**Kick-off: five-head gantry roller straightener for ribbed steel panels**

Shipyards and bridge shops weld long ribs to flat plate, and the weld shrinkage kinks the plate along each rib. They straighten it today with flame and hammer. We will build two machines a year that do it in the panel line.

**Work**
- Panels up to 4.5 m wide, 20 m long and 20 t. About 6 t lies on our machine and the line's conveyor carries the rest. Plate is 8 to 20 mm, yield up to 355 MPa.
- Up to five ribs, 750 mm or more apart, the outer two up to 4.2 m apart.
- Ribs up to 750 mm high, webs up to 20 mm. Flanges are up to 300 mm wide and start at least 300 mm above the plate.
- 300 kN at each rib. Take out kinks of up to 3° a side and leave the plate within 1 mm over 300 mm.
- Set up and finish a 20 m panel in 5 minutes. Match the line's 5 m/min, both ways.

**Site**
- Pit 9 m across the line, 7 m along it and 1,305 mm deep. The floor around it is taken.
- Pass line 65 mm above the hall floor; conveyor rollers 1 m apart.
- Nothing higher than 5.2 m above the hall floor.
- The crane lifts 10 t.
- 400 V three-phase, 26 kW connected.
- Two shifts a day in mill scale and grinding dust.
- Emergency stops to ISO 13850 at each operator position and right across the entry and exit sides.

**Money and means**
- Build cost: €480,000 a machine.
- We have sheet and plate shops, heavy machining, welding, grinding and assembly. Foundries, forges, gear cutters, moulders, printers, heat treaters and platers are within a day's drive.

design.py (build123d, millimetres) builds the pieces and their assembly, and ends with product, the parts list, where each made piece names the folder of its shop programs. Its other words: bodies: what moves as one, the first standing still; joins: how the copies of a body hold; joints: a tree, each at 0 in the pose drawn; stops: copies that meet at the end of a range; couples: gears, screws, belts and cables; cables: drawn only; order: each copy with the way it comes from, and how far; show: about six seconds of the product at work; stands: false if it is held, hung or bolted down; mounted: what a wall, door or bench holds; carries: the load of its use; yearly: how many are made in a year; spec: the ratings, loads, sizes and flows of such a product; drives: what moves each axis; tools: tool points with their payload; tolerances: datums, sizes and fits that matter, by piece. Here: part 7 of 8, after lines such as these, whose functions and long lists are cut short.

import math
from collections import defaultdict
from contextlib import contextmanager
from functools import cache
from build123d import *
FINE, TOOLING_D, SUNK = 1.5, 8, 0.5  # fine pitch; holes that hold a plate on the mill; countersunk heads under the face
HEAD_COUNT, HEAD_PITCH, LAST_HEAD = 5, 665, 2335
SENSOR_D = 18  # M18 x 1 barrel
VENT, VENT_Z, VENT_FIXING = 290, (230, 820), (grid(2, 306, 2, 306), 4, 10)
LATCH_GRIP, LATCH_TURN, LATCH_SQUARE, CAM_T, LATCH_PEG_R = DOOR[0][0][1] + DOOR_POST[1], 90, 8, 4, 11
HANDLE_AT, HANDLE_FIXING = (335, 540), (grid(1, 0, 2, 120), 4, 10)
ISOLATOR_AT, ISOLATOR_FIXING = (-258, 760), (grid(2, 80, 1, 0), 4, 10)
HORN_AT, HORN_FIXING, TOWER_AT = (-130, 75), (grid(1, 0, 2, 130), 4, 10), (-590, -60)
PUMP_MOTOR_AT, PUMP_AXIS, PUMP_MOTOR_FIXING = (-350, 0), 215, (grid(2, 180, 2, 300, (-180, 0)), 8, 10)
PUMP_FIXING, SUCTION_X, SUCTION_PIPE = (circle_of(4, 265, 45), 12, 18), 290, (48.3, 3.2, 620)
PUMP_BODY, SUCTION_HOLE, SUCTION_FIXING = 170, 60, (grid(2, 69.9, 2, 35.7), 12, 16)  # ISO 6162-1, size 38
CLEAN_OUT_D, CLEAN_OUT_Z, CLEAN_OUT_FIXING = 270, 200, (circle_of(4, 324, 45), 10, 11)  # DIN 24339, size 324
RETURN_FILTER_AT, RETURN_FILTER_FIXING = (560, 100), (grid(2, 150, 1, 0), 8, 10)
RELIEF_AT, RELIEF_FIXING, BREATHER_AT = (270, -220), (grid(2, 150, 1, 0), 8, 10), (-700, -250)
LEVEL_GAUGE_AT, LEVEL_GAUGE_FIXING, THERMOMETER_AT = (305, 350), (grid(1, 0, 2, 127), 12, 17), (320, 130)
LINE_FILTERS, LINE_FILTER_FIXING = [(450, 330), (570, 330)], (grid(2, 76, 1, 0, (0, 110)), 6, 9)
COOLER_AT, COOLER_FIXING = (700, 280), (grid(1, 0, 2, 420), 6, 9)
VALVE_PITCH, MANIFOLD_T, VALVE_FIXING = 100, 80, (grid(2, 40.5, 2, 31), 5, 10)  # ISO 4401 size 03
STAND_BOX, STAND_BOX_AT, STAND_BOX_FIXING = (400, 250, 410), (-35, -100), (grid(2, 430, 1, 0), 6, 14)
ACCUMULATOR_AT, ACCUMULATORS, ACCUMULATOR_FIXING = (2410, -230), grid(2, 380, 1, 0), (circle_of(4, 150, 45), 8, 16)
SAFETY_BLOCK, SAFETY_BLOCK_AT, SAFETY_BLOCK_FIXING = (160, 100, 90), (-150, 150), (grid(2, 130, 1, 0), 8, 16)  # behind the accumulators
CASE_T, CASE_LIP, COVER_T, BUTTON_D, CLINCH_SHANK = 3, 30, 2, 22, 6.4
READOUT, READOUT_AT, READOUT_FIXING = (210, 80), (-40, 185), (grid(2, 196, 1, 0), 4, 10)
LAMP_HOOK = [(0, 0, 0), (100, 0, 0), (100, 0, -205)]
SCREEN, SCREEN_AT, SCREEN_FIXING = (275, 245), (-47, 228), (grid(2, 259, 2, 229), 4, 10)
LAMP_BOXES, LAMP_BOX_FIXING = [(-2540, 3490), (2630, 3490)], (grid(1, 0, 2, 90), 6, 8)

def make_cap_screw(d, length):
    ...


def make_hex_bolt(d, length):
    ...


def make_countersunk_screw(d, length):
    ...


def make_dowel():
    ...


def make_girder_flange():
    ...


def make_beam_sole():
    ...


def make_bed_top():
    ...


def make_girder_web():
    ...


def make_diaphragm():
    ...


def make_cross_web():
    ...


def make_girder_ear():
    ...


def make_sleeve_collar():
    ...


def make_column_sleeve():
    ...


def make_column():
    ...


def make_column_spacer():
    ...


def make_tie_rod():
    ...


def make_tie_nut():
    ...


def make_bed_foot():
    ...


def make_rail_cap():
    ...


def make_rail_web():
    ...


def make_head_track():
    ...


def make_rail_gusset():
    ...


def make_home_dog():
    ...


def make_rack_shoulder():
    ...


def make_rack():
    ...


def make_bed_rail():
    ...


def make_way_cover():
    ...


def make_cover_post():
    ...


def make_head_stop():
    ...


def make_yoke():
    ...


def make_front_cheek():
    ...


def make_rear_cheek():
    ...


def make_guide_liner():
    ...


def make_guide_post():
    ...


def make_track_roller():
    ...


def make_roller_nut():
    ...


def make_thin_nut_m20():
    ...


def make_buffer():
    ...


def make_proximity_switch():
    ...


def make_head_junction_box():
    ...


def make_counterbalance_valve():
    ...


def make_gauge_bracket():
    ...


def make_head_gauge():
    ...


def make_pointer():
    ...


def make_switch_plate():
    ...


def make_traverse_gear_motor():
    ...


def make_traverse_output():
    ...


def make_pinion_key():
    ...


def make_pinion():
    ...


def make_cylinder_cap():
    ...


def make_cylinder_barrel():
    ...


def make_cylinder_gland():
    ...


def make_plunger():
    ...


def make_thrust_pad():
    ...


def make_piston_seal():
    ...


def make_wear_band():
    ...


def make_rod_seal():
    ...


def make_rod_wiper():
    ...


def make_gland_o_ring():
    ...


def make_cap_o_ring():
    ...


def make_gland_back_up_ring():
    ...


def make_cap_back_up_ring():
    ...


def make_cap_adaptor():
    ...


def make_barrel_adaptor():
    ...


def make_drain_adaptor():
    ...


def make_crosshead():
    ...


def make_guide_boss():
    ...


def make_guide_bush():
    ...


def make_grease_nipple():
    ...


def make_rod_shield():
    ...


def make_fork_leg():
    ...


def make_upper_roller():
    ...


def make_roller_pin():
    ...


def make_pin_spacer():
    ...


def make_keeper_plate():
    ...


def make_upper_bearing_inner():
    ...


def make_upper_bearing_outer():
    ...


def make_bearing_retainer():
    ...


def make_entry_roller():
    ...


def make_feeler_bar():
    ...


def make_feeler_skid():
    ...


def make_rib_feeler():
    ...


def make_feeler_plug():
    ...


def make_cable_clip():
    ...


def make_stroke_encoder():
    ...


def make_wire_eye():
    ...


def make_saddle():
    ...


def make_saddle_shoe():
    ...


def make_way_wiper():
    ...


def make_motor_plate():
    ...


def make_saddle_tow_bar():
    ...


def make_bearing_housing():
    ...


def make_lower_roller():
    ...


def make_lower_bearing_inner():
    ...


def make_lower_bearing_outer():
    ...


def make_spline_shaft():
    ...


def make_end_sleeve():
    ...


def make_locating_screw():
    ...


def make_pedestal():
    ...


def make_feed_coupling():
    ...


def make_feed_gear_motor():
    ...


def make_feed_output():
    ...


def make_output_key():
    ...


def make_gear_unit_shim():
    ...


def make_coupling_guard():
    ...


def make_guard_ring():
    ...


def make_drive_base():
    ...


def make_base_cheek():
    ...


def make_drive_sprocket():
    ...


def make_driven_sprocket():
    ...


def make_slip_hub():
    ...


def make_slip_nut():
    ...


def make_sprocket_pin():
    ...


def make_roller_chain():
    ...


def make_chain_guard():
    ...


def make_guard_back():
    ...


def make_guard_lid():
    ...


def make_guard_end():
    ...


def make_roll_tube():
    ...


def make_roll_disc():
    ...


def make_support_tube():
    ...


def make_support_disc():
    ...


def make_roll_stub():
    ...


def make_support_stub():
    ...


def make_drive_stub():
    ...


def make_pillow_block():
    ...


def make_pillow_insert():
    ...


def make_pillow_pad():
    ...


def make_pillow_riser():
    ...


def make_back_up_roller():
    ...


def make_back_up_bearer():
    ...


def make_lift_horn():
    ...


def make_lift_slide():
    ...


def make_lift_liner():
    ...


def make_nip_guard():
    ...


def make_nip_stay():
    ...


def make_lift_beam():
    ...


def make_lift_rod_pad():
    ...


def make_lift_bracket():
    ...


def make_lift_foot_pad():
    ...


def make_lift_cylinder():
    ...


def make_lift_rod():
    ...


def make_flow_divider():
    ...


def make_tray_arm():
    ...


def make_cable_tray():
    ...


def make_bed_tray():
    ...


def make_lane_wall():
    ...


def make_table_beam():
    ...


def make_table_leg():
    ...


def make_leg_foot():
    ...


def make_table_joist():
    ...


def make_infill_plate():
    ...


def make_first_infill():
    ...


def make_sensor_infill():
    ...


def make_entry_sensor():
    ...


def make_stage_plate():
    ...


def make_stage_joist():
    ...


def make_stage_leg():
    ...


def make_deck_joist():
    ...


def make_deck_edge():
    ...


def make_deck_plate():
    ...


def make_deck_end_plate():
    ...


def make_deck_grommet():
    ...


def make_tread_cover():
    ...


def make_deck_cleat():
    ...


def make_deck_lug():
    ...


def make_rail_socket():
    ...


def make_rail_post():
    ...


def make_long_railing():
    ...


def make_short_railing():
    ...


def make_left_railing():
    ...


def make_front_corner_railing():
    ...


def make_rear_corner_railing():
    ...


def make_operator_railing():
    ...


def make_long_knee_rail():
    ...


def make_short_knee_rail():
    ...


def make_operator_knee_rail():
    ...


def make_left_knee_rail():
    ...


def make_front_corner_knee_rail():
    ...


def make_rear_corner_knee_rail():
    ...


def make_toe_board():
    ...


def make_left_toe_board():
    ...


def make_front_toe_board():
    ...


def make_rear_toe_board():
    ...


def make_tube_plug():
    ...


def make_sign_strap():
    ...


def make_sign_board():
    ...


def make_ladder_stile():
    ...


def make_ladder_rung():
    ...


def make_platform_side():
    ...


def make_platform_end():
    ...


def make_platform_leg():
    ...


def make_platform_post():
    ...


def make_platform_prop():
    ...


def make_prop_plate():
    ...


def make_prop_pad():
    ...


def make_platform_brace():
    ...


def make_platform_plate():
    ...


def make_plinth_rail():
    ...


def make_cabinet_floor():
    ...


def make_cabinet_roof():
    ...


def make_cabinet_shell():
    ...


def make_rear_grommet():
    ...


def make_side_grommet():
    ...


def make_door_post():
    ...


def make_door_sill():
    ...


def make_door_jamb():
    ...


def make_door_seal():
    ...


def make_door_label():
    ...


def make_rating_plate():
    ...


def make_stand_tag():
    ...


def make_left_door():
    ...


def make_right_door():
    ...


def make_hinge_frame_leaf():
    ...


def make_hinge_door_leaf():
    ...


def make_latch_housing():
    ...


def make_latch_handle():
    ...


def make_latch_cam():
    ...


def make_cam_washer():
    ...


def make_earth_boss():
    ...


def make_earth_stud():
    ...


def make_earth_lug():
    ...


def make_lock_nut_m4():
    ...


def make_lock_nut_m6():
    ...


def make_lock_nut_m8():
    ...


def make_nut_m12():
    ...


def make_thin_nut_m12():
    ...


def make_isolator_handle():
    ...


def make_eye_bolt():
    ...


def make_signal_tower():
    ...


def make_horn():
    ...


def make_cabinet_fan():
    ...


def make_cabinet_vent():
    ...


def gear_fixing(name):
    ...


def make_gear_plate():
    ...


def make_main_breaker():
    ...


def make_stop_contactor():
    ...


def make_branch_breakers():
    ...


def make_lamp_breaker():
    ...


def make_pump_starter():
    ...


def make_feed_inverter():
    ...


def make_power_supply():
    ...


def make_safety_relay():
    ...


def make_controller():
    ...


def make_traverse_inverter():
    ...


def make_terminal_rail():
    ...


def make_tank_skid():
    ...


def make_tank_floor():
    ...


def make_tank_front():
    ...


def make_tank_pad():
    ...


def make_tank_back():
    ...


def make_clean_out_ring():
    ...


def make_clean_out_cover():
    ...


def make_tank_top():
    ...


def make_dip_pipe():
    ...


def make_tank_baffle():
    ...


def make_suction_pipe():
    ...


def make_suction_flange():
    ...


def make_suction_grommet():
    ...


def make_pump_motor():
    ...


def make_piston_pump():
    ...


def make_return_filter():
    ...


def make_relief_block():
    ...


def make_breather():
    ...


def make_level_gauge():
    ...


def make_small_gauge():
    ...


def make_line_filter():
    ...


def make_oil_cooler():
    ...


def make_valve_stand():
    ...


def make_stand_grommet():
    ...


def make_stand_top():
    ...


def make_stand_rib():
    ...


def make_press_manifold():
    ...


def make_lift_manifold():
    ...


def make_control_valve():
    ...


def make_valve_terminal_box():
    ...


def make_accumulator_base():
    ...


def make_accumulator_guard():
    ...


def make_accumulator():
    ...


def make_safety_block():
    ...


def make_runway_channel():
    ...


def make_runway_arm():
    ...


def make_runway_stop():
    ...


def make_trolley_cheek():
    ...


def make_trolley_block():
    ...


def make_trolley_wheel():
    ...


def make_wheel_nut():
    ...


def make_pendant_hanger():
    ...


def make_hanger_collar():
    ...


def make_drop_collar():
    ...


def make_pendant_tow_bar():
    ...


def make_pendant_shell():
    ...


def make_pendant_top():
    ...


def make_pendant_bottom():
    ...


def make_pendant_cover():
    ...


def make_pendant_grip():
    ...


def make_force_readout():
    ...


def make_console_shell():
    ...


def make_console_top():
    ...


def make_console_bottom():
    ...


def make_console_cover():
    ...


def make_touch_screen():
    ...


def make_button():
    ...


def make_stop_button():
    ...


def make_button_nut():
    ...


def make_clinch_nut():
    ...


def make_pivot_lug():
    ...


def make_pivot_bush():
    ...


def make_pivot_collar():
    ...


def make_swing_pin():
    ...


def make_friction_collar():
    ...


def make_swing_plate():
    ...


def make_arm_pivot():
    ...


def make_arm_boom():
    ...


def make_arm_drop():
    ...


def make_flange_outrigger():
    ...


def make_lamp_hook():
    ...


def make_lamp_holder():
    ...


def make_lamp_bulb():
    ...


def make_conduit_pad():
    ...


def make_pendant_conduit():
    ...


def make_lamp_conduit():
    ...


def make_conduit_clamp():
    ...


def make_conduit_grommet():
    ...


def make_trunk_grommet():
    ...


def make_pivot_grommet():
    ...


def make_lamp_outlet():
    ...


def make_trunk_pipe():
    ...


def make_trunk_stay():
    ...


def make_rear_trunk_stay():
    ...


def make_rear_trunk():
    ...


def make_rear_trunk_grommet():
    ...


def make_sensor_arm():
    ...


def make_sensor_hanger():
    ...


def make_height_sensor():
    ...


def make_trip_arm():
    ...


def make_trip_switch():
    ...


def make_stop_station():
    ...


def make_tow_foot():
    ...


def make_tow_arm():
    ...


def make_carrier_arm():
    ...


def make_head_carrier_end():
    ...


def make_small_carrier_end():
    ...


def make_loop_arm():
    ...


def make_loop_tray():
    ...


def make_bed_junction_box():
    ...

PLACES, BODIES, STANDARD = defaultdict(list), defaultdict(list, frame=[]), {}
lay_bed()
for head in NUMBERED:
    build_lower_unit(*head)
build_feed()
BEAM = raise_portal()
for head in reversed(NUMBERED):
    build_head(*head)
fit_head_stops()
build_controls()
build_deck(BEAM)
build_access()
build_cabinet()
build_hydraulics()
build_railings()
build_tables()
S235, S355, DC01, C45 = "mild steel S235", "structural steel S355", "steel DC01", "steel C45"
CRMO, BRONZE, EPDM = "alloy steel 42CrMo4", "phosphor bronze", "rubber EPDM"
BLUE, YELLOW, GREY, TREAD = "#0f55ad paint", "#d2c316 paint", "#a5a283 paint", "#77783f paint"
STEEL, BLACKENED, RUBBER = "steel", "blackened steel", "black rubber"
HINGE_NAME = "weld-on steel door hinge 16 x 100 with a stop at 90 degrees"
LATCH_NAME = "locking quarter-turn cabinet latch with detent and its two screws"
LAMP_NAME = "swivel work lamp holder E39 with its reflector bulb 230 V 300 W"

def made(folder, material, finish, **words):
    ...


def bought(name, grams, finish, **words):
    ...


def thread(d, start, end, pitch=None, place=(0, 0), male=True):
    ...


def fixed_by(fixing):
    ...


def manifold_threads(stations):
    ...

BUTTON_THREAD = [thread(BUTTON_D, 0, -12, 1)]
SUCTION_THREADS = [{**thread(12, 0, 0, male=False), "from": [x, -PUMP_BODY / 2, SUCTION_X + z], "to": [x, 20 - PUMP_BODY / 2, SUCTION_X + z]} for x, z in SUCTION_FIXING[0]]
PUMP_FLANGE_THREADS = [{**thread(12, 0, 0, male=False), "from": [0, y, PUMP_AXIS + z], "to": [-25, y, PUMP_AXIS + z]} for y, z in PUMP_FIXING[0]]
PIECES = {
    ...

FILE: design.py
    "Platform end": made("platform_end", S235, BLUE),
    "Platform leg": made("platform_leg", S235, BLUE),
    "Platform post": made("platform_post", S235, BLUE),
    "Platform prop": made("platform_prop", S235, BLUE),
    "Prop plate": made("prop_plate", S235, BLUE),
    "Prop pad": made("prop_pad", S235, BLUE),
    "Platform brace": made("platform_brace", S235, BLUE),
    "Platform plate": made("platform_plate", S235, BLUE),
    "Plinth rail": made("plinth_rail", S235, BLUE),
    "Cabinet floor": made("cabinet_floor", S235, GREY),
    "Cabinet roof": made("cabinet_roof", S235, GREY),
    "Cabinet shell": made("cabinet_shell", DC01, GREY),
    "Rear grommet": bought("split EPDM cable entry grommet with a cord grip for each cable", 380, RUBBER, material=EPDM),
    "Side grommet": bought("EPDM cable entry grommet 80 with a cord grip for each cable", 45, RUBBER, material=EPDM),
    "Door post": made("door_post", S235, GREY),
    "Door sill": made("door_sill", S235, GREY),
    "Door jamb": made("door_jamb", S235, GREY),
    "Door seal": bought("self-adhesive soft EPDM foam door seal 20 x 27, 3 kPa at 25% squeeze", 190, RUBBER, material="foam"),
    "Door label": made("door_label", DC01, "#e6e6da paint"),
    "Rating plate": made("rating_plate", DC01, "#e6e6da paint"),
    "Stand tag": made("stand_tag", DC01, "#e6e6da paint"),
    "Left door": made("left_door", DC01, GREY),
    "Right door": made("right_door", DC01, GREY),
    "Hinge frame leaf": bought(HINGE_NAME, 210, GREY, material=S235),
    "Hinge door leaf": bought(HINGE_NAME, 75, GREY, material=S235),
    "Latch housing": bought(LATCH_NAME, 190, "chrome", threads=fixed_by(HANDLE_FIXING)),
    "Latch handle": bought(LATCH_NAME, 150, "chrome", threads=[thread(5, -LATCH_GRIP - CAM_T, 12 - LATCH_GRIP - CAM_T, male=False)]),
    "Latch cam": made("latch_cam", S235, BLACKENED),
    "Cam washer": bought("heavy washer DIN 7349, 5.3 x 15 x 2", 2.4, "zinc steel"),
    "Earth boss": bought("weld-on steel earth boss 50 x 30 with stud M10, lug and nut", 500, "zinc steel", material=S235),
    "Earth stud": bought("STUD M6x16", None, "zinc steel"),
    "Earth lug": bought("tinned copper ring terminal M6", 2, "copper", material="copper"),
    "Lock nut M4": bought("ISO10511 M4", None, "zinc steel"),
    "Lock nut M6": bought("ISO7040 M6", None, "zinc steel"),
    "Lock nut M8": bought("ISO7040 M8", None, "zinc steel"),
    "Nut M12": bought("ISO4032 M12", None, "zinc steel"),
    "Thin nut M12": bought("ISO4035 M12x1.5", None, "zinc steel"),
    "Isolator handle": bought("door-coupled rotary handle for the main breaker, with its screws", 450, "black plastic", threads=fixed_by(ISOLATOR_FIXING)),
    "Eye bolt": bought("eye bolt DIN 580 M12", 180, GREY, threads=[thread(12, 0, -20)]),
    "Signal tower": bought("three-tier LED signal tower 24 V 6 W on a pole M20 x 1.5", 900, "#c9b98a plastic", threads=[thread(20, 0, -18, FINE)]),
    "Horn": bought("electronic warning horn 24 V 5 W with its two screws", 900, "#4a4f52 plastic", threads=fixed_by(HORN_FIXING)),
    "Cabinet fan": bought("filter fan 24 V 60 W, 550 m3/h, with its screws", 2600, GREY, threads=fixed_by(VENT_FIXING)),
    "Cabinet vent": bought("outlet louvre 324 x 324 with filter mat and its screws", 700, GREY, threads=fixed_by(VENT_FIXING)),
    "Gear plate": made("gear_plate", S235, GREY),
    "Main breaker": bought("moulded-case main breaker and isolator with extension shaft, 3 pole and neutral, 400 V 80 A", 1800, "black plastic", threads=fixed_by(gear_fixing("Main breaker"))),
    "Stop contactor": bought("safety contactor pair, 3 pole 400 V 65 A, coils 24 V", 1900, "grey plastic", threads=fixed_by(gear_fixing("Stop contactor"))),
    "Branch breakers": bought("row of miniature circuit breakers: 3 pole 400 V 40 A, 3 pole 400 V 16 A", 900, "grey plastic", threads=fixed_by(gear_fixing("Branch breakers"))),
    "Lamp breaker": bought("RCBO, 1 pole and neutral, 230 V 6 A", 220, "grey plastic", threads=fixed_by(gear_fixing("Lamp breaker"))),
    "Pump starter": bought("direct starter with motor circuit breaker, 400 V 5.5 kW", 900, "grey plastic", threads=fixed_by(gear_fixing("Pump starter"))),
    "Feed inverter": bought("vector inverter 400 V 15 kW 31 A with brake output, fieldbus and safe torque off", 7500, "dark grey plastic", threads=fixed_by(gear_fixing("Feed inverter"))),
    "Power supply": bought("power supply 400 V to 24 V 20 A, fused", 1300, "aluminium", threads=fixed_by(gear_fixing("Power supply"))),
    "Safety relay": bought("dual-channel emergency stop relay 24 V", 300, "yellow plastic", threads=fixed_by(gear_fixing("Safety relay"))),
    "Controller": bought("PLC rack 24 V with counter, analogue, valve amplifier and I/O modules", 3200, "dark grey plastic", threads=fixed_by(gear_fixing("Controller"))),
    "Traverse inverter": bought("vector inverter 400 V 0.4 kW 1.5 A with brake output, fieldbus and safe torque off", 900, "dark grey plastic", threads=fixed_by(gear_fixing("Traverse inverter"))),
    "Terminal rail": bought("rail of fused, feed-through and earth terminals, 400 V", 2500, "grey plastic", threads=fixed_by(gear_fixing("Terminal rail"))),
    "Tank skid": made("tank_skid", S235, BLUE),
    "Tank floor": made("tank_floor", S235, BLUE),
    "Tank front": made("tank_front", S235, BLUE),
    "Tank pad": made("tank_pad", S235, BLUE),
    "Tank back": made("tank_back", S235, BLUE),
    "Clean-out ring": made("clean_out_ring", S235, BLUE),
    "Clean-out cover": bought("tank cleaning cover DIN 24339, 350, with NBR gasket, drain plug and its screws", 2600, "aluminium", threads=fixed_by(CLEAN_OUT_FIXING)),
    "Tank top": made("tank_top", S235, BLUE),
    "Dip pipe": made("dip_pipe", S235, BLUE),
    "Tank baffle": made("tank_baffle", S235, BLUE),
    "Suction pipe": made("suction_pipe", S235, BLUE),
    "Suction flange": bought("socket-weld flange ISO 6162-1 size 38, with O-ring and its screws", 1100, BLUE, material=S355, threads=fixed_by(SUCTION_FIXING)),
    "Suction grommet": bought("NBR tank grommet for pipe 48.3", 25, RUBBER, material="rubber NBR"),
    "Pump motor": bought("four-pole foot and flange motor 400 V 5.5 kW, frame 132, on damping rails with its screws", 62000, "#85866c paint", threads=[*fixed_by(PUMP_MOTOR_FIXING), *PUMP_FLANGE_THREADS]),
    "Piston pump": bought("axial piston pump 16 cm3, 25 MPa, power limited, with bell housing, coupling and screws", 26000, BLUE, threads=[*fixed_by(PUMP_FIXING), *SUCTION_THREADS]),
    "Return filter": bought("tank-top return filter 10 micron with clogging indicator and its screws", 3500, "aluminium", threads=fixed_by(RETURN_FILTER_FIXING)),
    "Relief block": bought("relief, unloading and check valve block 25 MPa, coil 24 V, with its screws", 9000, BLUE, threads=fixed_by(RELIEF_FIXING)),
    "Breather": bought("filler breather M20 x 1.5", 250, "black plastic", threads=[thread(20, 0, -10, FINE)]),
    "Level gauge": bought("oil level gauge 127 with its two banjo screws and their seals", 300, "#dcdcd4 paint", threads=fixed_by(LEVEL_GAUGE_FIXING)),
    "Thermometer": bought("dial thermometer 80, stem M12 x 1.5 with bonded seal", 250, "#dcdcd4 paint", threads=[thread(12, 0, -18, FINE)]),
    "Stand gauge": bought("pressure gauge 80, 0 to 40 MPa, back stud M12 x 1.5", 300, "#dcdcd4 paint", threads=[thread(12, 0, -18, FINE)]),
    "Line filter": bought("pressure filter 35 MPa with clogging indicator and its screws", 5500, "#1d2b48 paint", threads=fixed_by(LINE_FILTER_FIXING)),
    "Oil cooler": bought("brazed plate oil cooler 3 kW with its screws", 6000, "#1d2b48 paint", threads=fixed_by(COOLER_FIXING)),
    "Valve stand": made("valve_stand", S235, BLUE),
    "Stand grommet": bought("NBR grommet strip for plate 4", 100, RUBBER, material="rubber NBR"),
    "Stand top": made("stand_top", S235, BLUE),
    "Stand rib": made("stand_rib", S235, BLUE),
    "Press manifold": bought("five-station bar manifold ISO 4401-03, 35 MPa, with adaptors and screws", 32000, BLUE, threads=manifold_threads(HEAD_COUNT)),
    "Lift manifold": bought("two-station bar manifold ISO 4401-03, 35 MPa, with adaptors and screws", 13000, BLUE, threads=manifold_threads(2)),
    "Control valve": bought("proportional 4/3 valve on a reducing module, ISO 4401-03, 31.5 MPa, coils 24 V 1.2 A, with its screws", 3400, "zinc steel", threads=fixed_by(VALVE_FIXING)),
    "Valve terminal box": bought("steel terminal box 400 x 410 x 250, IP54, with two pilot lamps and its screws", 14000, GREY, threads=fixed_by(STAND_BOX_FIXING)),
    "Accumulator base": made("accumulator_base", S235, "#1d2b48 paint"),
    "Accumulator guard": made("accumulator_guard", S235, "#c8c8b8 paint"),
    "Accumulator": bought("bladder accumulator 30 litres, 33 MPa, with foot flange and screws", 105000, "black paint", threads=fixed_by(ACCUMULATOR_FIXING)),
    "Safety block": bought("accumulator safety block: shut-off cock, sealed relief valve 28 MPa, normally open dump valve 24 V, with its screws", 8500, "zinc steel", threads=fixed_by(SAFETY_BLOCK_FIXING)),
    "Runway channel": made("runway_channel", S235, BLUE),
    "Runway arm": made("runway_arm", S235, BLUE),
    "Runway stop": made("runway_stop", S235, BLUE),
    "Trolley cheek": made("trolley_cheek", S235, BLUE),
    "Trolley block": made("trolley_block", S235, BLUE),
    "Trolley wheel": bought("cam follower KR35-PP, sealed, stud M16 x 1.5", 165, STEEL, threads=[thread(16, 15.5, 32.5, FINE)]),
    "Wheel nut": bought("ISO4035 M16x1.5", None, BLUE),
    "Pendant hanger": made("pendant_hanger", S235, BLUE),
    "Hanger collar": made("hanger_collar", S235, "#c8c8b8 paint"),
    "Drop collar": made("drop_collar", S235, "#c8c8b8 paint"),
    "Pendant tow bar": made("pendant_tow_bar", S235, BLUE),
    "Pendant shell": made("pendant_shell", DC01, GREY),
    "Pendant top": made("pendant_top", DC01, GREY),
    "Pendant bottom": made("pendant_bottom", DC01, GREY),
    "Pendant cover": made("pendant_cover", DC01, GREY),
    "Pendant grip": made("pendant_grip", "stainless steel 304", "stainless steel"),
    "Force readout": bought("five-digit LED panel meter 24 V 3 W with its screws", 350, "#1f6b2a plastic", threads=fixed_by(READOUT_FIXING)),
    "Console shell": made("console_shell", DC01, GREY),
    "Console top": made("console_top", DC01, GREY),
    "Console bottom": made("console_bottom", DC01, GREY),
    "Console cover": made("console_cover", DC01, GREY),
    "Touch screen": bought("12 inch touch panel 24 V 20 W with its screws", 2200, "#cfe8f5 plastic", threads=fixed_by(SCREEN_FIXING)),
    "Black button": bought("push button switch 22, 24 V, thread M22 x 1", 40, "black plastic", threads=BUTTON_THREAD),
    "Green button": bought("lit push button switch 22, 24 V, thread M22 x 1", 40, "green plastic", threads=BUTTON_THREAD),
    "Amber lamp": bought("amber LED pilot lamp 22, 24 V 0.5 W, thread M22 x 1", 30, "#f0b830 plastic", threads=BUTTON_THREAD),
    "Red lamp": bought("red LED pilot lamp 22, 24 V 0.5 W, thread M22 x 1", 30, "red plastic", threads=BUTTON_THREAD),
    "Stop button": bought("emergency stop mushroom switch 22, two channels 24 V, thread M22 x 1", 80, "red plastic", threads=BUTTON_THREAD),
    "Button nut": bought("ring nut M22 x 1 for panel buttons", 4, "black plastic", threads=[thread(BUTTON_D, 0, 8, 1, male=False)]),
    "Clinch nut": bought("CLINCH M5", None, "zinc steel"),
    "Pivot lug": made("pivot_lug", S355, BLUE),
    "Pivot bush": made("pivot_bush", BRONZE, "bronze"),
    "Pivot collar": made("pivot_collar", S355, BLUE),
    "Swing pin": bought("slotted spring pin ISO 8752 12 x 40", 22, BLACKENED),
    "Friction collar": made("friction_collar", "acetal (POM)", "black plastic"),
    "Swing plate": made("swing_plate", S235, BLUE),
    "Arm pivot": made("arm_pivot", S235, BLUE),
    "Arm boom": made("arm_boom", S235, BLUE),
    "Arm drop": made("arm_drop", S235, BLUE),
    "Flange outrigger": made("flange_outrigger", S235, BLUE),
    "Lamp hook": made("lamp_hook", S235, YELLOW, threads=[thread(12, LAMP_HOOK[2][2], LAMP_HOOK[2][2] + 24, place=LAMP_HOOK[2][:2], male=False)]),
    "Lamp holder": bought(LAMP_NAME, 700, YELLOW, threads=[thread(12, 0, 18)]),
    "Lamp bulb": bought(LAMP_NAME, 450, "#fffdf0 plastic"),
    "Conduit pad": made("conduit_pad", S235, BLUE),
    "Pendant conduit": made("pendant_conduit", "stainless steel 304", "stainless steel"),
    "Lamp conduit": made("lamp_conduit", "stainless steel 304", "stainless steel"),
    "Conduit clamp": bought("twin saddle clamp for conduit 26.9, with its two screws", 70, "zinc steel", threads=fixed_by(LAMP_BOX_FIXING)),
    "Conduit grommet": bought("EPDM end grommet for conduit 26.9", 4, RUBBER, material=EPDM),
    "Trunk grommet": bought("EPDM end grommet for conduit 48.3", 9, RUBBER, material=EPDM),
    "Pivot grommet": bought("EPDM end grommet for conduit 76.1", 30, RUBBER, material=EPDM),
    "Lamp outlet": bought("weatherproof outlet box 230 V with its two screws", 450, "aluminium", threads=fixed_by(LAMP_BOX_FIXING)),
    "Trunk pipe": made("trunk_pipe", S235, BLUE),
    "Trunk stay": made("trunk_stay", S235, BLUE),
    "Rear trunk stay": made("rear_trunk_stay", S235, BLUE),
    "Rear trunk": made("rear_trunk", S235, BLUE),
    "Rear trunk grommet": bought("EPDM edge grommet for conduit 76.1", 15, RUBBER, material=EPDM),
    "Sensor arm": made("sensor_arm", S235, "#1d2b48 paint"),
    "Sensor hanger": made("sensor_hanger", S235, "#1d2b48 paint"),
    "Trip arm": made("trip_arm", S235, BLUE),
    "Height sensor": bought("through-beam photoelectric sensor M18 x 1, 24 V, with M12 plug", 70, "nickel", threads=[thread(SENSOR_D, 0, -40, 1)]),
    "Trip switch": bought("rope-pull emergency stop switch, two channels 24 V, with its tensioner and two screws", 800, YELLOW, threads=fixed_by(LAMP_BOX_FIXING)),
    "Stop station": bought("emergency stop mushroom switch in a box IP65, two channels 24 V, with its two screws", 300, YELLOW, threads=fixed_by(LAMP_BOX_FIXING)),
    "Tow foot": made("tow_foot", S235, BLUE),
    "Tow arm": made("tow_arm", S235, BLUE),
    "Carrier arm": made("carrier_arm", S235, BLUE),
    "Head carrier end": bought("end bracket of an energy chain 66 x 26 inside, with strain relief and its two screws", 180, "black plastic", threads=fixed_by(LAMP_BOX_FIXING)),
    "Small carrier end": bought("end bracket of an energy chain 26 x 26 inside, with strain relief and its two screws", 100, "black plastic", threads=fixed_by(LAMP_BOX_FIXING)),
    "Loop arm": made("loop_arm", S235, BLUE),
    "Loop tray": made("loop_tray", S235, BLUE),
    "Bed junction box": bought("steel junction box IP65 with keyed sockets and its two screws", 3200, GREY, threads=fixed_by(LAMP_BOX_FIXING)),
    **STANDARD,
}

if __name__ == "__main__":
    assembly = Compound(children=[
        *[place * make_girder_flange() for place in PLACES["Girder flange"]],  # Girder flange
        *[place * make_beam_sole() for place in PLACES["Beam sole"]],  # Beam sole
        *[place * make_bed_top() for place in PLACES["Bed top"]],  # Bed top
        *[place * make_girder_web() for place in PLACES["Girder web"]],  # Girder web
        *[place * make_diaphragm() for place in PLACES["Diaphragm"]],  # Diaphragm
        *[place * make_cross_web() for place in PLACES["Cross web"]],  # Cross web
        *[place * make_girder_ear() for place in PLACES["Girder ear"]],  # Girder ear
        *[place * make_sleeve_collar() for place in PLACES["Sleeve collar"]],  # Sleeve collar
        *[place * make_column_sleeve() for place in PLACES["Column sleeve"]],  # Column sleeve
        *[place * make_column() for place in PLACES["Column"]],  # Column
        *[place * make_column_spacer() for place in PLACES["Column spacer"]],  # Column spacer
        *[place * make_tie_rod() for place in PLACES["Tie rod"]],  # Tie rod
        *[place * make_tie_nut() for place in PLACES["Tie nut"]],  # Tie nut
        *[place * make_bed_foot() for place in PLACES["Bed foot"]],  # Bed foot
        *[place * make_rail_cap() for place in PLACES["Rail cap"]],  # Rail cap
        *[place * make_rail_web() for place in PLACES["Rail web"]],  # Rail web
        *[place * make_head_track() for place in PLACES["Head track"]],  # Head track
        *[place * make_rail_gusset() for place in PLACES["Rail gusset"]],  # Rail gusset
        *[place * make_home_dog() for place in PLACES["Home dog"]],  # Home dog
        *[place * make_rack_shoulder() for place in PLACES["Rack shoulder"]],  # Rack shoulder
        *[place * make_rack() for place in PLACES["Rack"]],  # Rack
        *[place * make_bed_rail() for place in PLACES["Bed rail"]],  # Bed rail
        *[place * make_way_cover() for place in PLACES["Way cover"]],  # Way cover
        *[place * make_cover_post() for place in PLACES["Cover post"]],  # Cover post
        *[place * make_head_stop() for place in PLACES["Head stop"]],  # Head stop
        *[place * make_yoke() for place in PLACES["Yoke"]],  # Yoke
        *[place * make_dowel() for place in PLACES["Dowel"]],  # Dowel
        *[place * make_front_cheek() for place in PLACES["Front cheek"]],  # Front cheek
        *[place * make_rear_cheek() for place in PLACES["Rear cheek"]],  # Rear cheek
        *[place * make_guide_liner() for place in PLACES["Guide liner"]],  # Guide liner
        *[place * make_guide_post() for place in PLACES["Guide post"]],  # Guide post
        *[place * make_track_roller() for place in PLACES["Track roller"]],  # Track roller
        *[place * make_roller_nut() for place in PLACES["Roller nut"]],  # Roller nut
        *[place * make_thin_nut_m20() for place in PLACES["Thin nut M20"]],  # Thin nut M20
        *[place * make_buffer() for place in PLACES["Buffer"]],  # Buffer
        *[place * make_proximity_switch() for place in PLACES["Proximity switch"]],  # Proximity switch
        *[place * make_head_junction_box() for place in PLACES["Head junction box"]],  # Head junction box
        *[place * make_counterbalance_valve() for place in PLACES["Counterbalance valve"]],  # Counterbalance valve
        *[place * make_gauge_bracket() for place in PLACES["Gauge bracket"]],  # Gauge bracket
        *[place * make_head_gauge() for place in PLACES["Head gauge"]],  # Head gauge
        *[place * make_pointer() for place in PLACES["Pointer"]],  # Pointer
        *[place * make_switch_plate() for place in PLACES["Switch plate"]],  # Switch plate
        *[place * make_traverse_gear_motor() for place in PLACES["Traverse gear motor"]],  # Traverse gear motor
        *[place * make_traverse_output() for place in PLACES["Traverse output"]],  # Traverse output
        *[place * make_pinion_key() for place in PLACES["Pinion key"]],  # Pinion key
        *[place * make_pinion() for place in PLACES["Pinion"]],  # Pinion
        *[place * make_cylinder_cap() for place in PLACES["Cylinder cap"]],  # Cylinder cap
        *[place * make_cylinder_barrel() for place in PLACES["Cylinder barrel"]],  # Cylinder barrel
        *[place * make_cylinder_gland() for place in PLACES["Cylinder gland"]],  # Cylinder gland
        *[place * make_plunger() for place in PLACES["Plunger"]],  # Plunger
        *[place * make_thrust_pad() for place in PLACES["Thrust pad"]],  # Thrust pad
        *[place * make_piston_seal() for place in PLACES["Piston seal"]],  # Piston seal
        *[place * make_wear_band() for place in PLACES["Wear band"]],  # Wear band
        *[place * make_rod_seal() for place in PLACES["Rod seal"]],  # Rod seal
        *[place * make_rod_wiper() for place in PLACES["Rod wiper"]],  # Rod wiper
        *[place * make_gland_o_ring() for place in PLACES["Gland O-ring"]],  # Gland O-ring
        *[place * make_cap_o_ring() for place in PLACES["Cap O-ring"]],  # Cap O-ring
        *[place * make_gland_back_up_ring() for place in PLACES["Gland back-up ring"]],  # Gland back-up ring
        *[place * make_cap_back_up_ring() for place in PLACES["Cap back-up ring"]],  # Cap back-up ring
        *[place * make_cap_adaptor() for place in PLACES["Cap adaptor"]],  # Cap adaptor
        *[place * make_barrel_adaptor() for place in PLACES["Barrel adaptor"]],  # Barrel adaptor
        *[place * make_drain_adaptor() for place in PLACES["Drain adaptor"]],  # Drain adaptor
        *[place * make_crosshead() for place in PLACES["Crosshead"]],  # Crosshead
        *[place * make_guide_boss() for place in PLACES["Guide boss"]],  # Guide boss
        *[place * make_guide_bush() for place in PLACES["Guide bush"]],  # Guide bush
        *[place * make_grease_nipple() for place in PLACES["Grease nipple"]],  # Grease nipple
        *[place * make_rod_shield() for place in PLACES["Rod shield"]],  # Rod shield
        *[place * make_fork_leg() for place in PLACES["Fork leg"]],  # Fork leg
        *[place * make_upper_roller() for place in PLACES["Upper roller"]],  # Upper roller
        *[place * make_roller_pin() for place in PLACES["Roller pin"]],  # Roller pin
        *[place * make_pin_spacer() for place in PLACES["Pin spacer"]],  # Pin spacer
        *[place * make_keeper_plate() for place in PLACES["Keeper plate"]],  # Keeper plate
        *[place * make_upper_bearing_inner() for place in PLACES["Upper bearing inner"]],  # Upper bearing inner
        *[place * make_upper_bearing_outer() for place in PLACES["Upper bearing outer"]],  # Upper bearing outer
        *[place * make_bearing_retainer() for place in PLACES["Bearing retainer"]],  # Bearing retainer
        *[place * make_entry_roller() for place in PLACES["Entry roller"]],  # Entry roller
        *[place * make_feeler_bar() for place in PLACES["Feeler bar"]],  # Feeler bar
        *[place * make_feeler_skid() for place in PLACES["Feeler skid"]],  # Feeler skid
        *[place * make_rib_feeler() for place in PLACES["Rib feeler"]],  # Rib feeler
        *[place * make_feeler_plug() for place in PLACES["Feeler plug"]],  # Feeler plug
        *[place * make_cable_clip() for place in PLACES["Cable clip"]],  # Cable clip
        *[place * make_stroke_encoder() for place in PLACES["Stroke encoder"]],  # Stroke encoder
        *[place * make_wire_eye() for place in PLACES["Wire eye"]],  # Wire eye
        *[place * make_saddle() for place in PLACES["Saddle"]],  # Saddle
        *[place * make_saddle_shoe() for place in PLACES["Saddle shoe"]],  # Saddle shoe
        *[place * make_way_wiper() for place in PLACES["Way wiper"]],  # Way wiper
        *[place * make_motor_plate() for place in PLACES["Motor plate"]],  # Motor plate
        *[place * make_saddle_tow_bar() for place in PLACES["Saddle tow bar"]],  # Saddle tow bar
        *[place * make_bearing_housing() for place in PLACES["Bearing housing"]],  # Bearing housing

        *[place * make_lower_roller() for place in PLACES["Lower roller"]],  # Lower roller
        *[place * make_lower_bearing_inner() for place in PLACES["Lower bearing inner"]],  # Lower bearing inner
        *[place * make_lower_bearing_outer() for place in PLACES["Lower bearing outer"]],  # Lower bearing outer
        *[place * make_spline_shaft() for place in PLACES["Spline shaft"]],  # Spline shaft
        *[place * make_end_sleeve() for place in PLACES["End sleeve"]],  # End sleeve
        *[place * make_locating_screw() for place in PLACES["Locating screw"]],  # Locating screw
        *[place * make_pedestal() for place in PLACES["Pedestal"]],  # Pedestal
        *[place * make_feed_coupling() for place in PLACES["Feed coupling"]],  # Feed coupling
        *[place * make_feed_gear_motor() for place in PLACES["Feed gear motor"]],  # Feed gear motor
        *[place * make_feed_output() for place in PLACES["Feed output"]],  # Feed output
        *[place * make_output_key() for place in PLACES["Output key"]],  # Output key
        *[place * make_gear_unit_shim() for place in PLACES["Gear unit shim"]],  # Gear unit shim
        *[place * make_coupling_guard() for place in PLACES["Coupling guard"]],  # Coupling guard
        *[place * make_guard_ring() for place in PLACES["Guard ring"]],  # Guard ring
        *[place * make_drive_base() for place in PLACES["Drive base"]],  # Drive base
        *[place * make_base_cheek() for place in PLACES["Base cheek"]],  # Base cheek
        *[place * make_drive_sprocket() for place in PLACES["Drive sprocket"]],  # Drive sprocket
        *[place * make_driven_sprocket() for place in PLACES["Driven sprocket"]],  # Driven sprocket
        *[place * make_slip_hub() for place in PLACES["Slip hub"]],  # Slip hub
        *[place * make_slip_nut() for place in PLACES["Slip nut"]],  # Slip nut
        *[place * make_sprocket_pin() for place in PLACES["Sprocket pin"]],  # Sprocket pin
        *[place * make_roller_chain() for place in PLACES["Roller chain"]],  # Roller chain
        *[place * make_chain_guard() for place in PLACES["Chain guard"]],  # Chain guard
        *[place * make_guard_back() for place in PLACES["Guard back"]],  # Guard back
        *[place * make_guard_lid() for place in PLACES["Guard lid"]],  # Guard lid
        *[place * make_guard_end() for place in PLACES["Guard end"]],  # Guard end
        *[place * make_roll_tube() for place in PLACES["Roll tube"]],  # Roll tube
        *[place * make_roll_disc() for place in PLACES["Roll disc"]],  # Roll disc
        *[place * make_support_tube() for place in PLACES["Support tube"]],  # Support tube
        *[place * make_support_disc() for place in PLACES["Support disc"]],  # Support disc
        *[place * make_roll_stub() for place in PLACES["Roll stub"]],  # Roll stub
        *[place * make_support_stub() for place in PLACES["Support stub"]],  # Support stub
        *[place * make_drive_stub() for place in PLACES["Drive stub"]],  # Drive stub
        *[place * make_pillow_block() for place in PLACES["Pillow block"]],  # Pillow block
        *[place * make_pillow_insert() for place in PLACES["Pillow insert"]],  # Pillow insert
        *[place * make_pillow_pad() for place in PLACES["Pillow pad"]],  # Pillow pad
        *[place * make_pillow_riser() for place in PLACES["Pillow riser"]],  # Pillow riser
        *[place * make_back_up_roller() for place in PLACES["Back-up roller"]],  # Back-up roller
        *[place * make_back_up_bearer() for place in PLACES["Back-up bearer"]],  # Back-up bearer
        *[place * make_lift_horn() for place in PLACES["Lift horn"]],  # Lift horn
        *[place * make_lift_slide() for place in PLACES["Lift slide"]],  # Lift slide
        *[place * make_lift_liner() for place in PLACES["Lift liner"]],  # Lift liner
        *[place * make_nip_guard() for place in PLACES["Nip guard"]],  # Nip guard
        *[place * make_nip_stay() for place in PLACES["Nip stay"]],  # Nip stay
        *[place * make_lift_beam() for place in PLACES["Lift beam"]],  # Lift beam
        *[place * make_lift_rod_pad() for place in PLACES["Lift rod pad"]],  # Lift rod pad
        *[place * make_lift_bracket() for place in PLACES["Lift bracket"]],  # Lift bracket
        *[place * make_lift_foot_pad() for place in PLACES["Lift foot pad"]],  # Lift foot pad
        *[place * make_lift_cylinder() for place in PLACES["Lift cylinder"]],  # Lift cylinder
        *[place * make_lift_rod() for place in PLACES["Lift rod"]],  # Lift rod
        *[place * make_flow_divider() for place in PLACES["Flow divider"]],  # Flow divider
        *[place * make_tray_arm() for place in PLACES["Tray arm"]],  # Tray arm
        *[place * make_cable_tray() for place in PLACES["Cable tray"]],  # Cable tray
        *[place * make_bed_tray() for place in PLACES["Bed tray"]],  # Bed tray
        *[place * make_lane_wall() for place in PLACES["Lane wall"]],  # Lane wall
        *[place * make_table_beam() for place in PLACES["Table beam"]],  # Table beam
        *[place * make_table_leg() for place in PLACES["Table leg"]],  # Table leg
        *[place * make_leg_foot() for place in PLACES["Leg foot"]],  # Leg foot
        *[place * make_table_joist() for place in PLACES["Table joist"]],  # Table joist
        *[place * make_infill_plate() for place in PLACES["Infill plate"]],  # Infill plate
        *[place * make_first_infill() for place in PLACES["First infill"]],  # First infill
        *[place * make_sensor_infill() for place in PLACES["Sensor infill"]],  # Sensor infill
        *[place * make_entry_sensor() for place in PLACES["Entry sensor"]],  # Entry sensor
        *[place * make_stage_plate() for place in PLACES["Stage plate"]],  # Stage plate
        *[place * make_stage_joist() for place in PLACES["Stage joist"]],  # Stage joist
        *[place * make_stage_leg() for place in PLACES["Stage leg"]],  # Stage leg
        *[place * make_deck_joist() for place in PLACES["Deck joist"]],  # Deck joist
        *[place * make_deck_edge() for place in PLACES["Deck edge"]],  # Deck edge
        *[place * make_deck_plate() for place in PLACES["Deck plate"]],  # Deck plate
        *[place * make_deck_end_plate() for place in PLACES["Deck end plate"]],  # Deck end plate
        *[place * make_deck_grommet() for place in PLACES["Deck grommet"]],  # Deck grommet
        *[place * make_tread_cover() for place in PLACES["Tread cover"]],  # Tread cover
        *[place * make_deck_cleat() for place in PLACES["Deck cleat"]],  # Deck cleat
        *[place * make_deck_lug() for place in PLACES["Deck lug"]],  # Deck lug
        *[place * make_rail_socket() for place in PLACES["Rail socket"]],  # Rail socket
        *[place * make_rail_post() for place in PLACES["Rail post"]],  # Rail post
        *[place * make_long_railing() for place in PLACES["Long railing"]],  # Long railing
        *[place * make_short_railing() for place in PLACES["Short railing"]],  # Short railing
        *[place * make_left_railing() for place in PLACES["Left railing"]],  # Left railing
        *[place * make_front_corner_railing() for place in PLACES["Front corner railing"]],  # Front corner railing
        *[place * make_rear_corner_railing() for place in PLACES["Rear corner railing"]],  # Rear corner railing
        *[place * make_operator_railing() for place in PLACES["Operator railing"]],  # Operator railing
        *[place * make_long_knee_rail() for place in PLACES["Long knee rail"]],  # Long knee rail
        *[place * make_short_knee_rail() for place in PLACES["Short knee rail"]],  # Short knee rail
        *[place * make_operator_knee_rail() for place in PLACES["Operator knee rail"]],  # Operator knee rail
        *[place * make_left_knee_rail() for place in PLACES["Left knee rail"]],  # Left knee rail
        *[place * make_front_corner_knee_rail() for place in PLACES["Front corner knee rail"]],  # Front corner knee rail
        *[place * make_rear_corner_knee_rail() for place in PLACES["Rear corner knee rail"]],  # Rear corner knee rail
        *[place * make_toe_board() for place in PLACES["Toe board"]],  # Toe board
        *[place * make_left_toe_board() for place in PLACES["Left toe board"]],  # Left toe board
        *[place * make_front_toe_board() for place in PLACES["Front toe board"]],  # Front toe board
        *[place * make_rear_toe_board() for place in PLACES["Rear toe board"]],  # Rear toe board
        *[place * make_tube_plug() for place in PLACES["Tube plug"]],  # Tube plug
        *[place * make_sign_strap() for place in PLACES["Sign strap"]],  # Sign strap
        *[place * make_sign_board() for place in PLACES["Sign board"]],  # Sign board
        *[place * make_ladder_stile() for place in PLACES["Ladder stile"]],  # Ladder stile
        *[place * make_ladder_rung() for place in PLACES["Ladder rung"]],  # Ladder rung
        *[place * make_platform_side() for place in PLACES["Platform side"]],  # Platform side
        *[place * make_platform_end() for place in PLACES["Platform end"]],  # Platform end
        *[place * make_platform_leg() for place in PLACES["Platform leg"]],  # Platform leg
        *[place * make_platform_post() for place in PLACES["Platform post"]],  # Platform post
        *[place * make_platform_prop() for place in PLACES["Platform prop"]],  # Platform prop
        *[place * make_prop_plate() for place in PLACES["Prop plate"]],  # Prop plate
        *[place * make_prop_pad() for place in PLACES["Prop pad"]],  # Prop pad
        *[place * make_platform_brace() for place in PLACES["Platform brace"]],  # Platform brace
        *[place * make_platform_plate() for place in PLACES["Platform plate"]],  # Platform plate
        *[place * make_plinth_rail() for place in PLACES["Plinth rail"]],  # Plinth rail
        *[place * make_cabinet_floor() for place in PLACES["Cabinet floor"]],  # Cabinet floor
        *[place * make_cabinet_roof() for place in PLACES["Cabinet roof"]],  # Cabinet roof
        *[place * make_cabinet_shell() for place in PLACES["Cabinet shell"]],  # Cabinet shell
        *[place * make_rear_grommet() for place in PLACES["Rear grommet"]],  # Rear grommet
        *[place * make_side_grommet() for place in PLACES["Side grommet"]],  # Side grommet
        *[place * make_door_post() for place in PLACES["Door post"]],  # Door post
        *[place * make_door_sill() for place in PLACES["Door sill"]],  # Door sill
        *[place * make_door_jamb() for place in PLACES["Door jamb"]],  # Door jamb
        *[place * make_door_seal() for place in PLACES["Door seal"]],  # Door seal
        *[place * make_door_label() for place in PLACES["Door label"]],  # Door label
        *[place * make_rating_plate() for place in PLACES["Rating plate"]],  # Rating plate
        *[place * make_stand_tag() for place in PLACES["Stand tag"]],  # Stand tag
        *[place * make_left_door() for place in PLACES["Left door"]],  # Left door
        *[place * make_right_door() for place in PLACES["Right door"]],  # Right door
        *[place * make_hinge_frame_leaf() for place in PLACES["Hinge frame leaf"]],  # Hinge frame leaf
        *[place * make_hinge_door_leaf() for place in PLACES["Hinge door leaf"]],  # Hinge door leaf
        *[place * make_latch_housing() for place in PLACES["Latch housing"]],  # Latch housing
        *[place * make_latch_handle() for place in PLACES["Latch handle"]],  # Latch handle
        *[place * make_latch_cam() for place in PLACES["Latch cam"]],  # Latch cam
        *[place * make_cam_washer() for place in PLACES["Cam washer"]],  # Cam washer
        *[place * make_earth_boss() for place in PLACES["Earth boss"]],  # Earth boss
        *[place * make_earth_stud() for place in PLACES["Earth stud"]],  # Earth stud
        *[place * make_earth_lug() for place in PLACES["Earth lug"]],  # Earth lug
        *[place * make_lock_nut_m4() for place in PLACES["Lock nut M4"]],  # Lock nut M4
        *[place * make_lock_nut_m6() for place in PLACES["Lock nut M6"]],  # Lock nut M6
        *[place * make_lock_nut_m8() for place in PLACES["Lock nut M8"]],  # Lock nut M8
        *[place * make_nut_m12() for place in PLACES["Nut M12"]],  # Nut M12
        *[place * make_thin_nut_m12() for place in PLACES["Thin nut M12"]],  # Thin nut M12
        *[place * make_isolator_handle() for place in PLACES["Isolator handle"]],  # Isolator handle
        *[place * make_eye_bolt() for place in PLACES["Eye bolt"]],  # Eye bolt
        *[place * make_signal_tower() for place in PLACES["Signal tower"]],  # Signal tower
        *[place * make_horn() for place in PLACES["Horn"]],  # Horn
        *[place * make_cabinet_fan() for place in PLACES["Cabinet fan"]],  # Cabinet fan
        *[place * make_cabinet_vent() for place in PLACES["Cabinet vent"]],  # Cabinet vent
        *[place * make_gear_plate() for place in PLACES["Gear plate"]],  # Gear plate
        *[place * make_main_breaker() for place in PLACES["Main breaker"]],  # Main breaker
        *[place * make_stop_contactor() for place in PLACES["Stop contactor"]],  # Stop contactor
        *[place * make_branch_breakers() for place in PLACES["Branch breakers"]],  # Branch breakers
        *[place * make_lamp_breaker() for place in PLACES["Lamp breaker"]],  # Lamp breaker
        *[place * make_pump_starter() for place in PLACES["Pump starter"]],  # Pump starter
        *[place * make_feed_inverter() for place in PLACES["Feed inverter"]],  # Feed inverter
        *[place * make_power_supply() for place in PLACES["Power supply"]],  # Power supply
        *[place * make_safety_relay() for place in PLACES["Safety relay"]],  # Safety relay
        *[place * make_controller() for place in PLACES["Controller"]],  # Controller
        *[place * make_traverse_inverter() for place in PLACES["Traverse inverter"]],  # Traverse inverter
        *[place * make_terminal_rail() for place in PLACES["Terminal rail"]],  # Terminal rail
        *[place * make_tank_skid() for place in PLACES["Tank skid"]],  # Tank skid
        *[place * make_tank_floor() for place in PLACES["Tank floor"]],  # Tank floor
        *[place * make_tank_front() for place in PLACES["Tank front"]],  # Tank front
        *[place * make_tank_pad() for place in PLACES["Tank pad"]],  # Tank pad
        *[place * make_tank_back() for place in PLACES["Tank back"]],  # Tank back
        *[place * make_clean_out_ring() for place in PLACES["Clean-out ring"]],  # Clean-out ring
        *[place * make_clean_out_cover() for place in PLACES["Clean-out cover"]],  # Clean-out cover
        *[place * make_tank_top() for place in PLACES["Tank top"]],  # Tank top
        *[place * make_dip_pipe() for place in PLACES["Dip pipe"]],  # Dip pipe
        *[place * make_tank_baffle() for place in PLACES["Tank baffle"]],  # Tank baffle
        *[place * make_suction_pipe() for place in PLACES["Suction pipe"]],  # Suction pipe
        *[place * make_suction_flange() for place in PLACES["Suction flange"]],  # Suction flange
        *[place * make_suction_grommet() for place in PLACES["Suction grommet"]],  # Suction grommet
        *[place * make_pump_motor() for place in PLACES["Pump motor"]],  # Pump motor
        *[place * make_piston_pump() for place in PLACES["Piston pump"]],  # Piston pump
        *[place * make_return_filter() for place in PLACES["Return filter"]],  # Return filter
        *[place * make_relief_block() for place in PLACES["Relief block"]],  # Relief block
        *[place * make_breather() for place in PLACES["Breather"]],  # Breather
        *[place * make_level_gauge() for place in PLACES["Level gauge"]],  # Level gauge
        *[place * make_small_gauge() for place in PLACES["Thermometer"]],  # Thermometer
        *[place * make_small_gauge() for place in PLACES["Stand gauge"]],  # Stand gauge
        *[place * make_line_filter() for place in PLACES["Line filter"]],  # Line filter
        *[place * make_oil_cooler() for place in PLACES["Oil cooler"]],  # Oil cooler
        *[place * make_valve_stand() for place in PLACES["Valve stand"]],  # Valve stand
        *[place * make_stand_grommet() for place in PLACES["Stand grommet"]],  # Stand grommet
        *[place * make_stand_top() for place in PLACES["Stand top"]],  # Stand top
        *[place * make_stand_rib() for place in PLACES["Stand rib"]],  # Stand rib
        *[place * make_press_manifold() for place in PLACES["Press manifold"]],  # Press manifold
        *[place * make_lift_manifold() for place in PLACES["Lift manifold"]],  # Lift manifold
        *[place * make_control_valve() for place in PLACES["Control valve"]],  # Control valve
        *[place * make_valve_terminal_box() for place in PLACES["Valve terminal box"]],  # Valve terminal box
        *[place * make_accumulator_base() for place in PLACES["Accumulator base"]],  # Accumulator base
        *[place * make_accumulator_guard() for place in PLACES["Accumulator guard"]],  # Accumulator guard
        *[place * make_accumulator() for place in PLACES["Accumulator"]],  # Accumulator
        *[place * make_safety_block() for place in PLACES["Safety block"]],  # Safety block
        *[place * make_runway_channel() for place in PLACES["Runway channel"]],  # Runway channel
        *[place * make_runway_arm() for place in PLACES["Runway arm"]],  # Runway arm
        *[place * make_runway_stop() for place in PLACES["Runway stop"]],  # Runway stop
        *[place * make_trolley_cheek() for place in PLACES["Trolley cheek"]],  # Trolley cheek
        *[place * make_trolley_block() for place in PLACES["Trolley block"]],  # Trolley block
        *[place * make_trolley_wheel() for place in PLACES["Trolley wheel"]],  # Trolley wheel
        *[place * make_wheel_nut() for place in PLACES["Wheel nut"]],  # Wheel nut
        *[place * make_pendant_hanger() for place in PLACES["Pendant hanger"]],  # Pendant hanger
        *[place * make_hanger_collar() for place in PLACES["Hanger collar"]],  # Hanger collar
        *[place * make_drop_collar() for place in PLACES["Drop collar"]],  # Drop collar
        *[place * make_pendant_tow_bar() for place in PLACES["Pendant tow bar"]],  # Pendant tow bar
        *[place * make_pendant_shell() for place in PLACES["Pendant shell"]],  # Pendant shell
        *[place * make_pendant_top() for place in PLACES["Pendant top"]],  # Pendant top
        *[place * make_pendant_bottom() for place in PLACES["Pendant bottom"]],  # Pendant bottom
        *[place * make_pendant_cover() for place in PLACES["Pendant cover"]],  # Pendant cover
        *[place * make_pendant_grip() for place in PLACES["Pendant grip"]],  # Pendant grip
        *[place * make_force_readout() for place in PLACES["Force readout"]],  # Force readout
        *[place * make_console_shell() for place in PLACES["Console shell"]],  # Console shell
        *[place * make_console_top() for place in PLACES["Console top"]],  # Console top
        *[place * make_console_bottom() for place in PLACES["Console bottom"]],  # Console bottom
        *[place * make_console_cover() for place in PLACES["Console cover"]],  # Console cover
        *[place * make_touch_screen() for place in PLACES["Touch screen"]],  # Touch screen
        *[place * make_button() for place in PLACES["Black button"]],  # Black button
        *[place * make_button() for place in PLACES["Green button"]],  # Green button
        *[place * make_button() for place in PLACES["Amber lamp"]],  # Amber lamp
        *[place * make_button() for place in PLACES["Red lamp"]],  # Red lamp
        *[place * make_stop_button() for place in PLACES["Stop button"]],  # Stop button
        *[place * make_button_nut() for place in PLACES["Button nut"]],  # Button nut
        *[place * make_clinch_nut() for place in PLACES["Clinch nut"]],  # Clinch nut
        *[place * make_pivot_lug() for place in PLACES["Pivot lug"]],  # Pivot lug
        *[place * make_pivot_bush() for place in PLACES["Pivot bush"]],  # Pivot bush
        *[place * make_pivot_collar() for place in PLACES["Pivot collar"]],  # Pivot collar
        *[place * make_swing_pin() for place in PLACES["Swing pin"]],  # Swing pin
        *[place * make_friction_collar() for place in PLACES["Friction collar"]],  # Friction collar
        *[place * make_swing_plate() for place in PLACES["Swing plate"]],  # Swing plate
        *[place * make_arm_pivot() for place in PLACES["Arm pivot"]],  # Arm pivot
        *[place * make_arm_boom() for place in PLACES["Arm boom"]],  # Arm boom
        *[place * make_arm_drop() for place in PLACES["Arm drop"]],  # Arm drop
        *[place * make_flange_outrigger() for place in PLACES["Flange outrigger"]],  # Flange outrigger
        *[place * make_lamp_hook() for place in PLACES["Lamp hook"]],  # Lamp hook
        *[place * make_lamp_holder() for place in PLACES["Lamp holder"]],  # Lamp holder
        *[place * make_lamp_bulb() for place in PLACES["Lamp bulb"]],  # Lamp bulb
        *[place * make_conduit_pad() for place in PLACES["Conduit pad"]],  # Conduit pad
        *[place * make_pendant_conduit() for place in PLACES["Pendant conduit"]],  # Pendant conduit
        *[place * make_lamp_conduit() for place in PLACES["Lamp conduit"]],  # Lamp conduit
        *[place * make_conduit_clamp() for place in PLACES["Conduit clamp"]],  # Conduit clamp
        *[place * make_conduit_grommet() for place in PLACES["Conduit grommet"]],  # Conduit grommet
        *[place * make_trunk_grommet() for place in PLACES["Trunk grommet"]],  # Trunk grommet
        *[place * make_pivot_grommet() for place in PLACES["Pivot grommet"]],  # Pivot grommet
        *[place * make_lamp_outlet() for place in PLACES["Lamp outlet"]],  # Lamp outlet
        *[place * make_trunk_pipe() for place in PLACES["Trunk pipe"]],  # Trunk pipe
        *[place * make_trunk_stay() for place in PLACES["Trunk stay"]],  # Trunk stay
        *[place * make_rear_trunk_stay() for place in PLACES["Rear trunk stay"]],  # Rear trunk stay
        *[place * make_rear_trunk() for place in PLACES["Rear trunk"]],  # Rear trunk
        *[place * make_rear_trunk_grommet() for place in PLACES["Rear trunk grommet"]],  # Rear trunk grommet
        *[place * make_sensor_arm() for place in PLACES["Sensor arm"]],  # Sensor arm
        *[place * make_sensor_hanger() for place in PLACES["Sensor hanger"]],  # Sensor hanger
        *[place * make_trip_arm() for place in PLACES["Trip arm"]],  # Trip arm
        *[place * make_height_sensor() for place in PLACES["Height sensor"]],  # Height sensor
        *[place * make_trip_switch() for place in PLACES["Trip switch"]],  # Trip switch
        *[place * make_stop_station() for place in PLACES["Stop station"]],  # Stop station
        *[place * make_tow_foot() for place in PLACES["Tow foot"]],  # Tow foot
        *[place * make_tow_arm() for place in PLACES["Tow arm"]],  # Tow arm
        *[place * make_carrier_arm() for place in PLACES["Carrier arm"]],  # Carrier arm
        *[place * make_head_carrier_end() for place in PLACES["Head carrier end"]],  # Head carrier end
        *[place * make_small_carrier_end() for place in PLACES["Small carrier end"]],  # Small carrier end
        *[place * make_loop_arm() for place in PLACES["Loop arm"]],  # Loop arm
        *[place * make_loop_tray() for place in PLACES["Loop tray"]],  # Loop tray
        *[place * make_bed_junction_box() for place in PLACES["Bed junction box"]],  # Bed junction box
        *[place * make_cap_screw(5, 10) for place in PLACES["Cap screw M5x10"]],  # Cap screw M5x10
        *[place * make_cap_screw(6, 10) for place in PLACES["Cap screw M6x10"]],  # Cap screw M6x10
        *[place * make_cap_screw(6, 20) for place in PLACES["Cap screw M6x20"]],  # Cap screw M6x20
        *[place * make_cap_screw(6, 50) for place in PLACES["Cap screw M6x50"]],  # Cap screw M6x50
        *[place * make_cap_screw(8, 25) for place in PLACES["Cap screw M8x25"]],  # Cap screw M8x25
        *[place * make_cap_screw(10, 25) for place in PLACES["Cap screw M10x25"]],  # Cap screw M10x25
        *[place * make_cap_screw(10, 60) for place in PLACES["Cap screw M10x60"]],  # Cap screw M10x60
        *[place * make_cap_screw(10, 100) for place in PLACES["Cap screw M10x100"]],  # Cap screw M10x100
        *[place * make_cap_screw(12, 35) for place in PLACES["Cap screw M12x35"]],  # Cap screw M12x35
        *[place * make_cap_screw(12, 45) for place in PLACES["Cap screw M12x45"]],  # Cap screw M12x45
        *[place * make_cap_screw(12, 55) for place in PLACES["Cap screw M12x55"]],  # Cap screw M12x55
        *[place * make_cap_screw(12, 75) for place in PLACES["Cap screw M12x75"]],  # Cap screw M12x75
        *[place * make_cap_screw(16, 55) for place in PLACES["Cap screw M16x55"]],  # Cap screw M16x55
        *[place * make_cap_screw(16, 65) for place in PLACES["Cap screw M16x65"]],  # Cap screw M16x65
        *[place * make_cap_screw(20, 90) for place in PLACES["Cap screw M20x90"]],  # Cap screw M20x90
        *[place * make_cap_screw(20, 110) for place in PLACES["Cap screw M20x110"]],  # Cap screw M20x110
        *[place * make_cap_screw(20, 160) for place in PLACES["Cap screw M20x160"]],  # Cap screw M20x160
        *[place * make_countersunk_screw(6, 16) for place in PLACES["Countersunk screw M6x16"]],  # Countersunk screw M6x16
        *[place * make_countersunk_screw(8, 20) for place in PLACES["Countersunk screw M8x20"]],  # Countersunk screw M8x20
        *[place * make_countersunk_screw(12, 55) for place in PLACES["Countersunk screw M12x55"]],  # Countersunk screw M12x55
        *[place * make_countersunk_screw(12, 70) for place in PLACES["Countersunk screw M12x70"]],  # Countersunk screw M12x70
        *[place * make_countersunk_screw(12, 100) for place in PLACES["Countersunk screw M12x100"]],  # Countersunk screw M12x100
        *[place * make_hex_bolt(12, 30) for place in PLACES["Hex bolt M12x30"]],  # Hex bolt M12x30
        *[place * make_hex_bolt(20, 50) for place in PLACES["Hex bolt M20x50"]],  # Hex bolt M20x50
        *[place * make_hex_bolt(24, 70) for place in PLACES["Hex bolt M24x70"]],  # Hex bolt M24x70
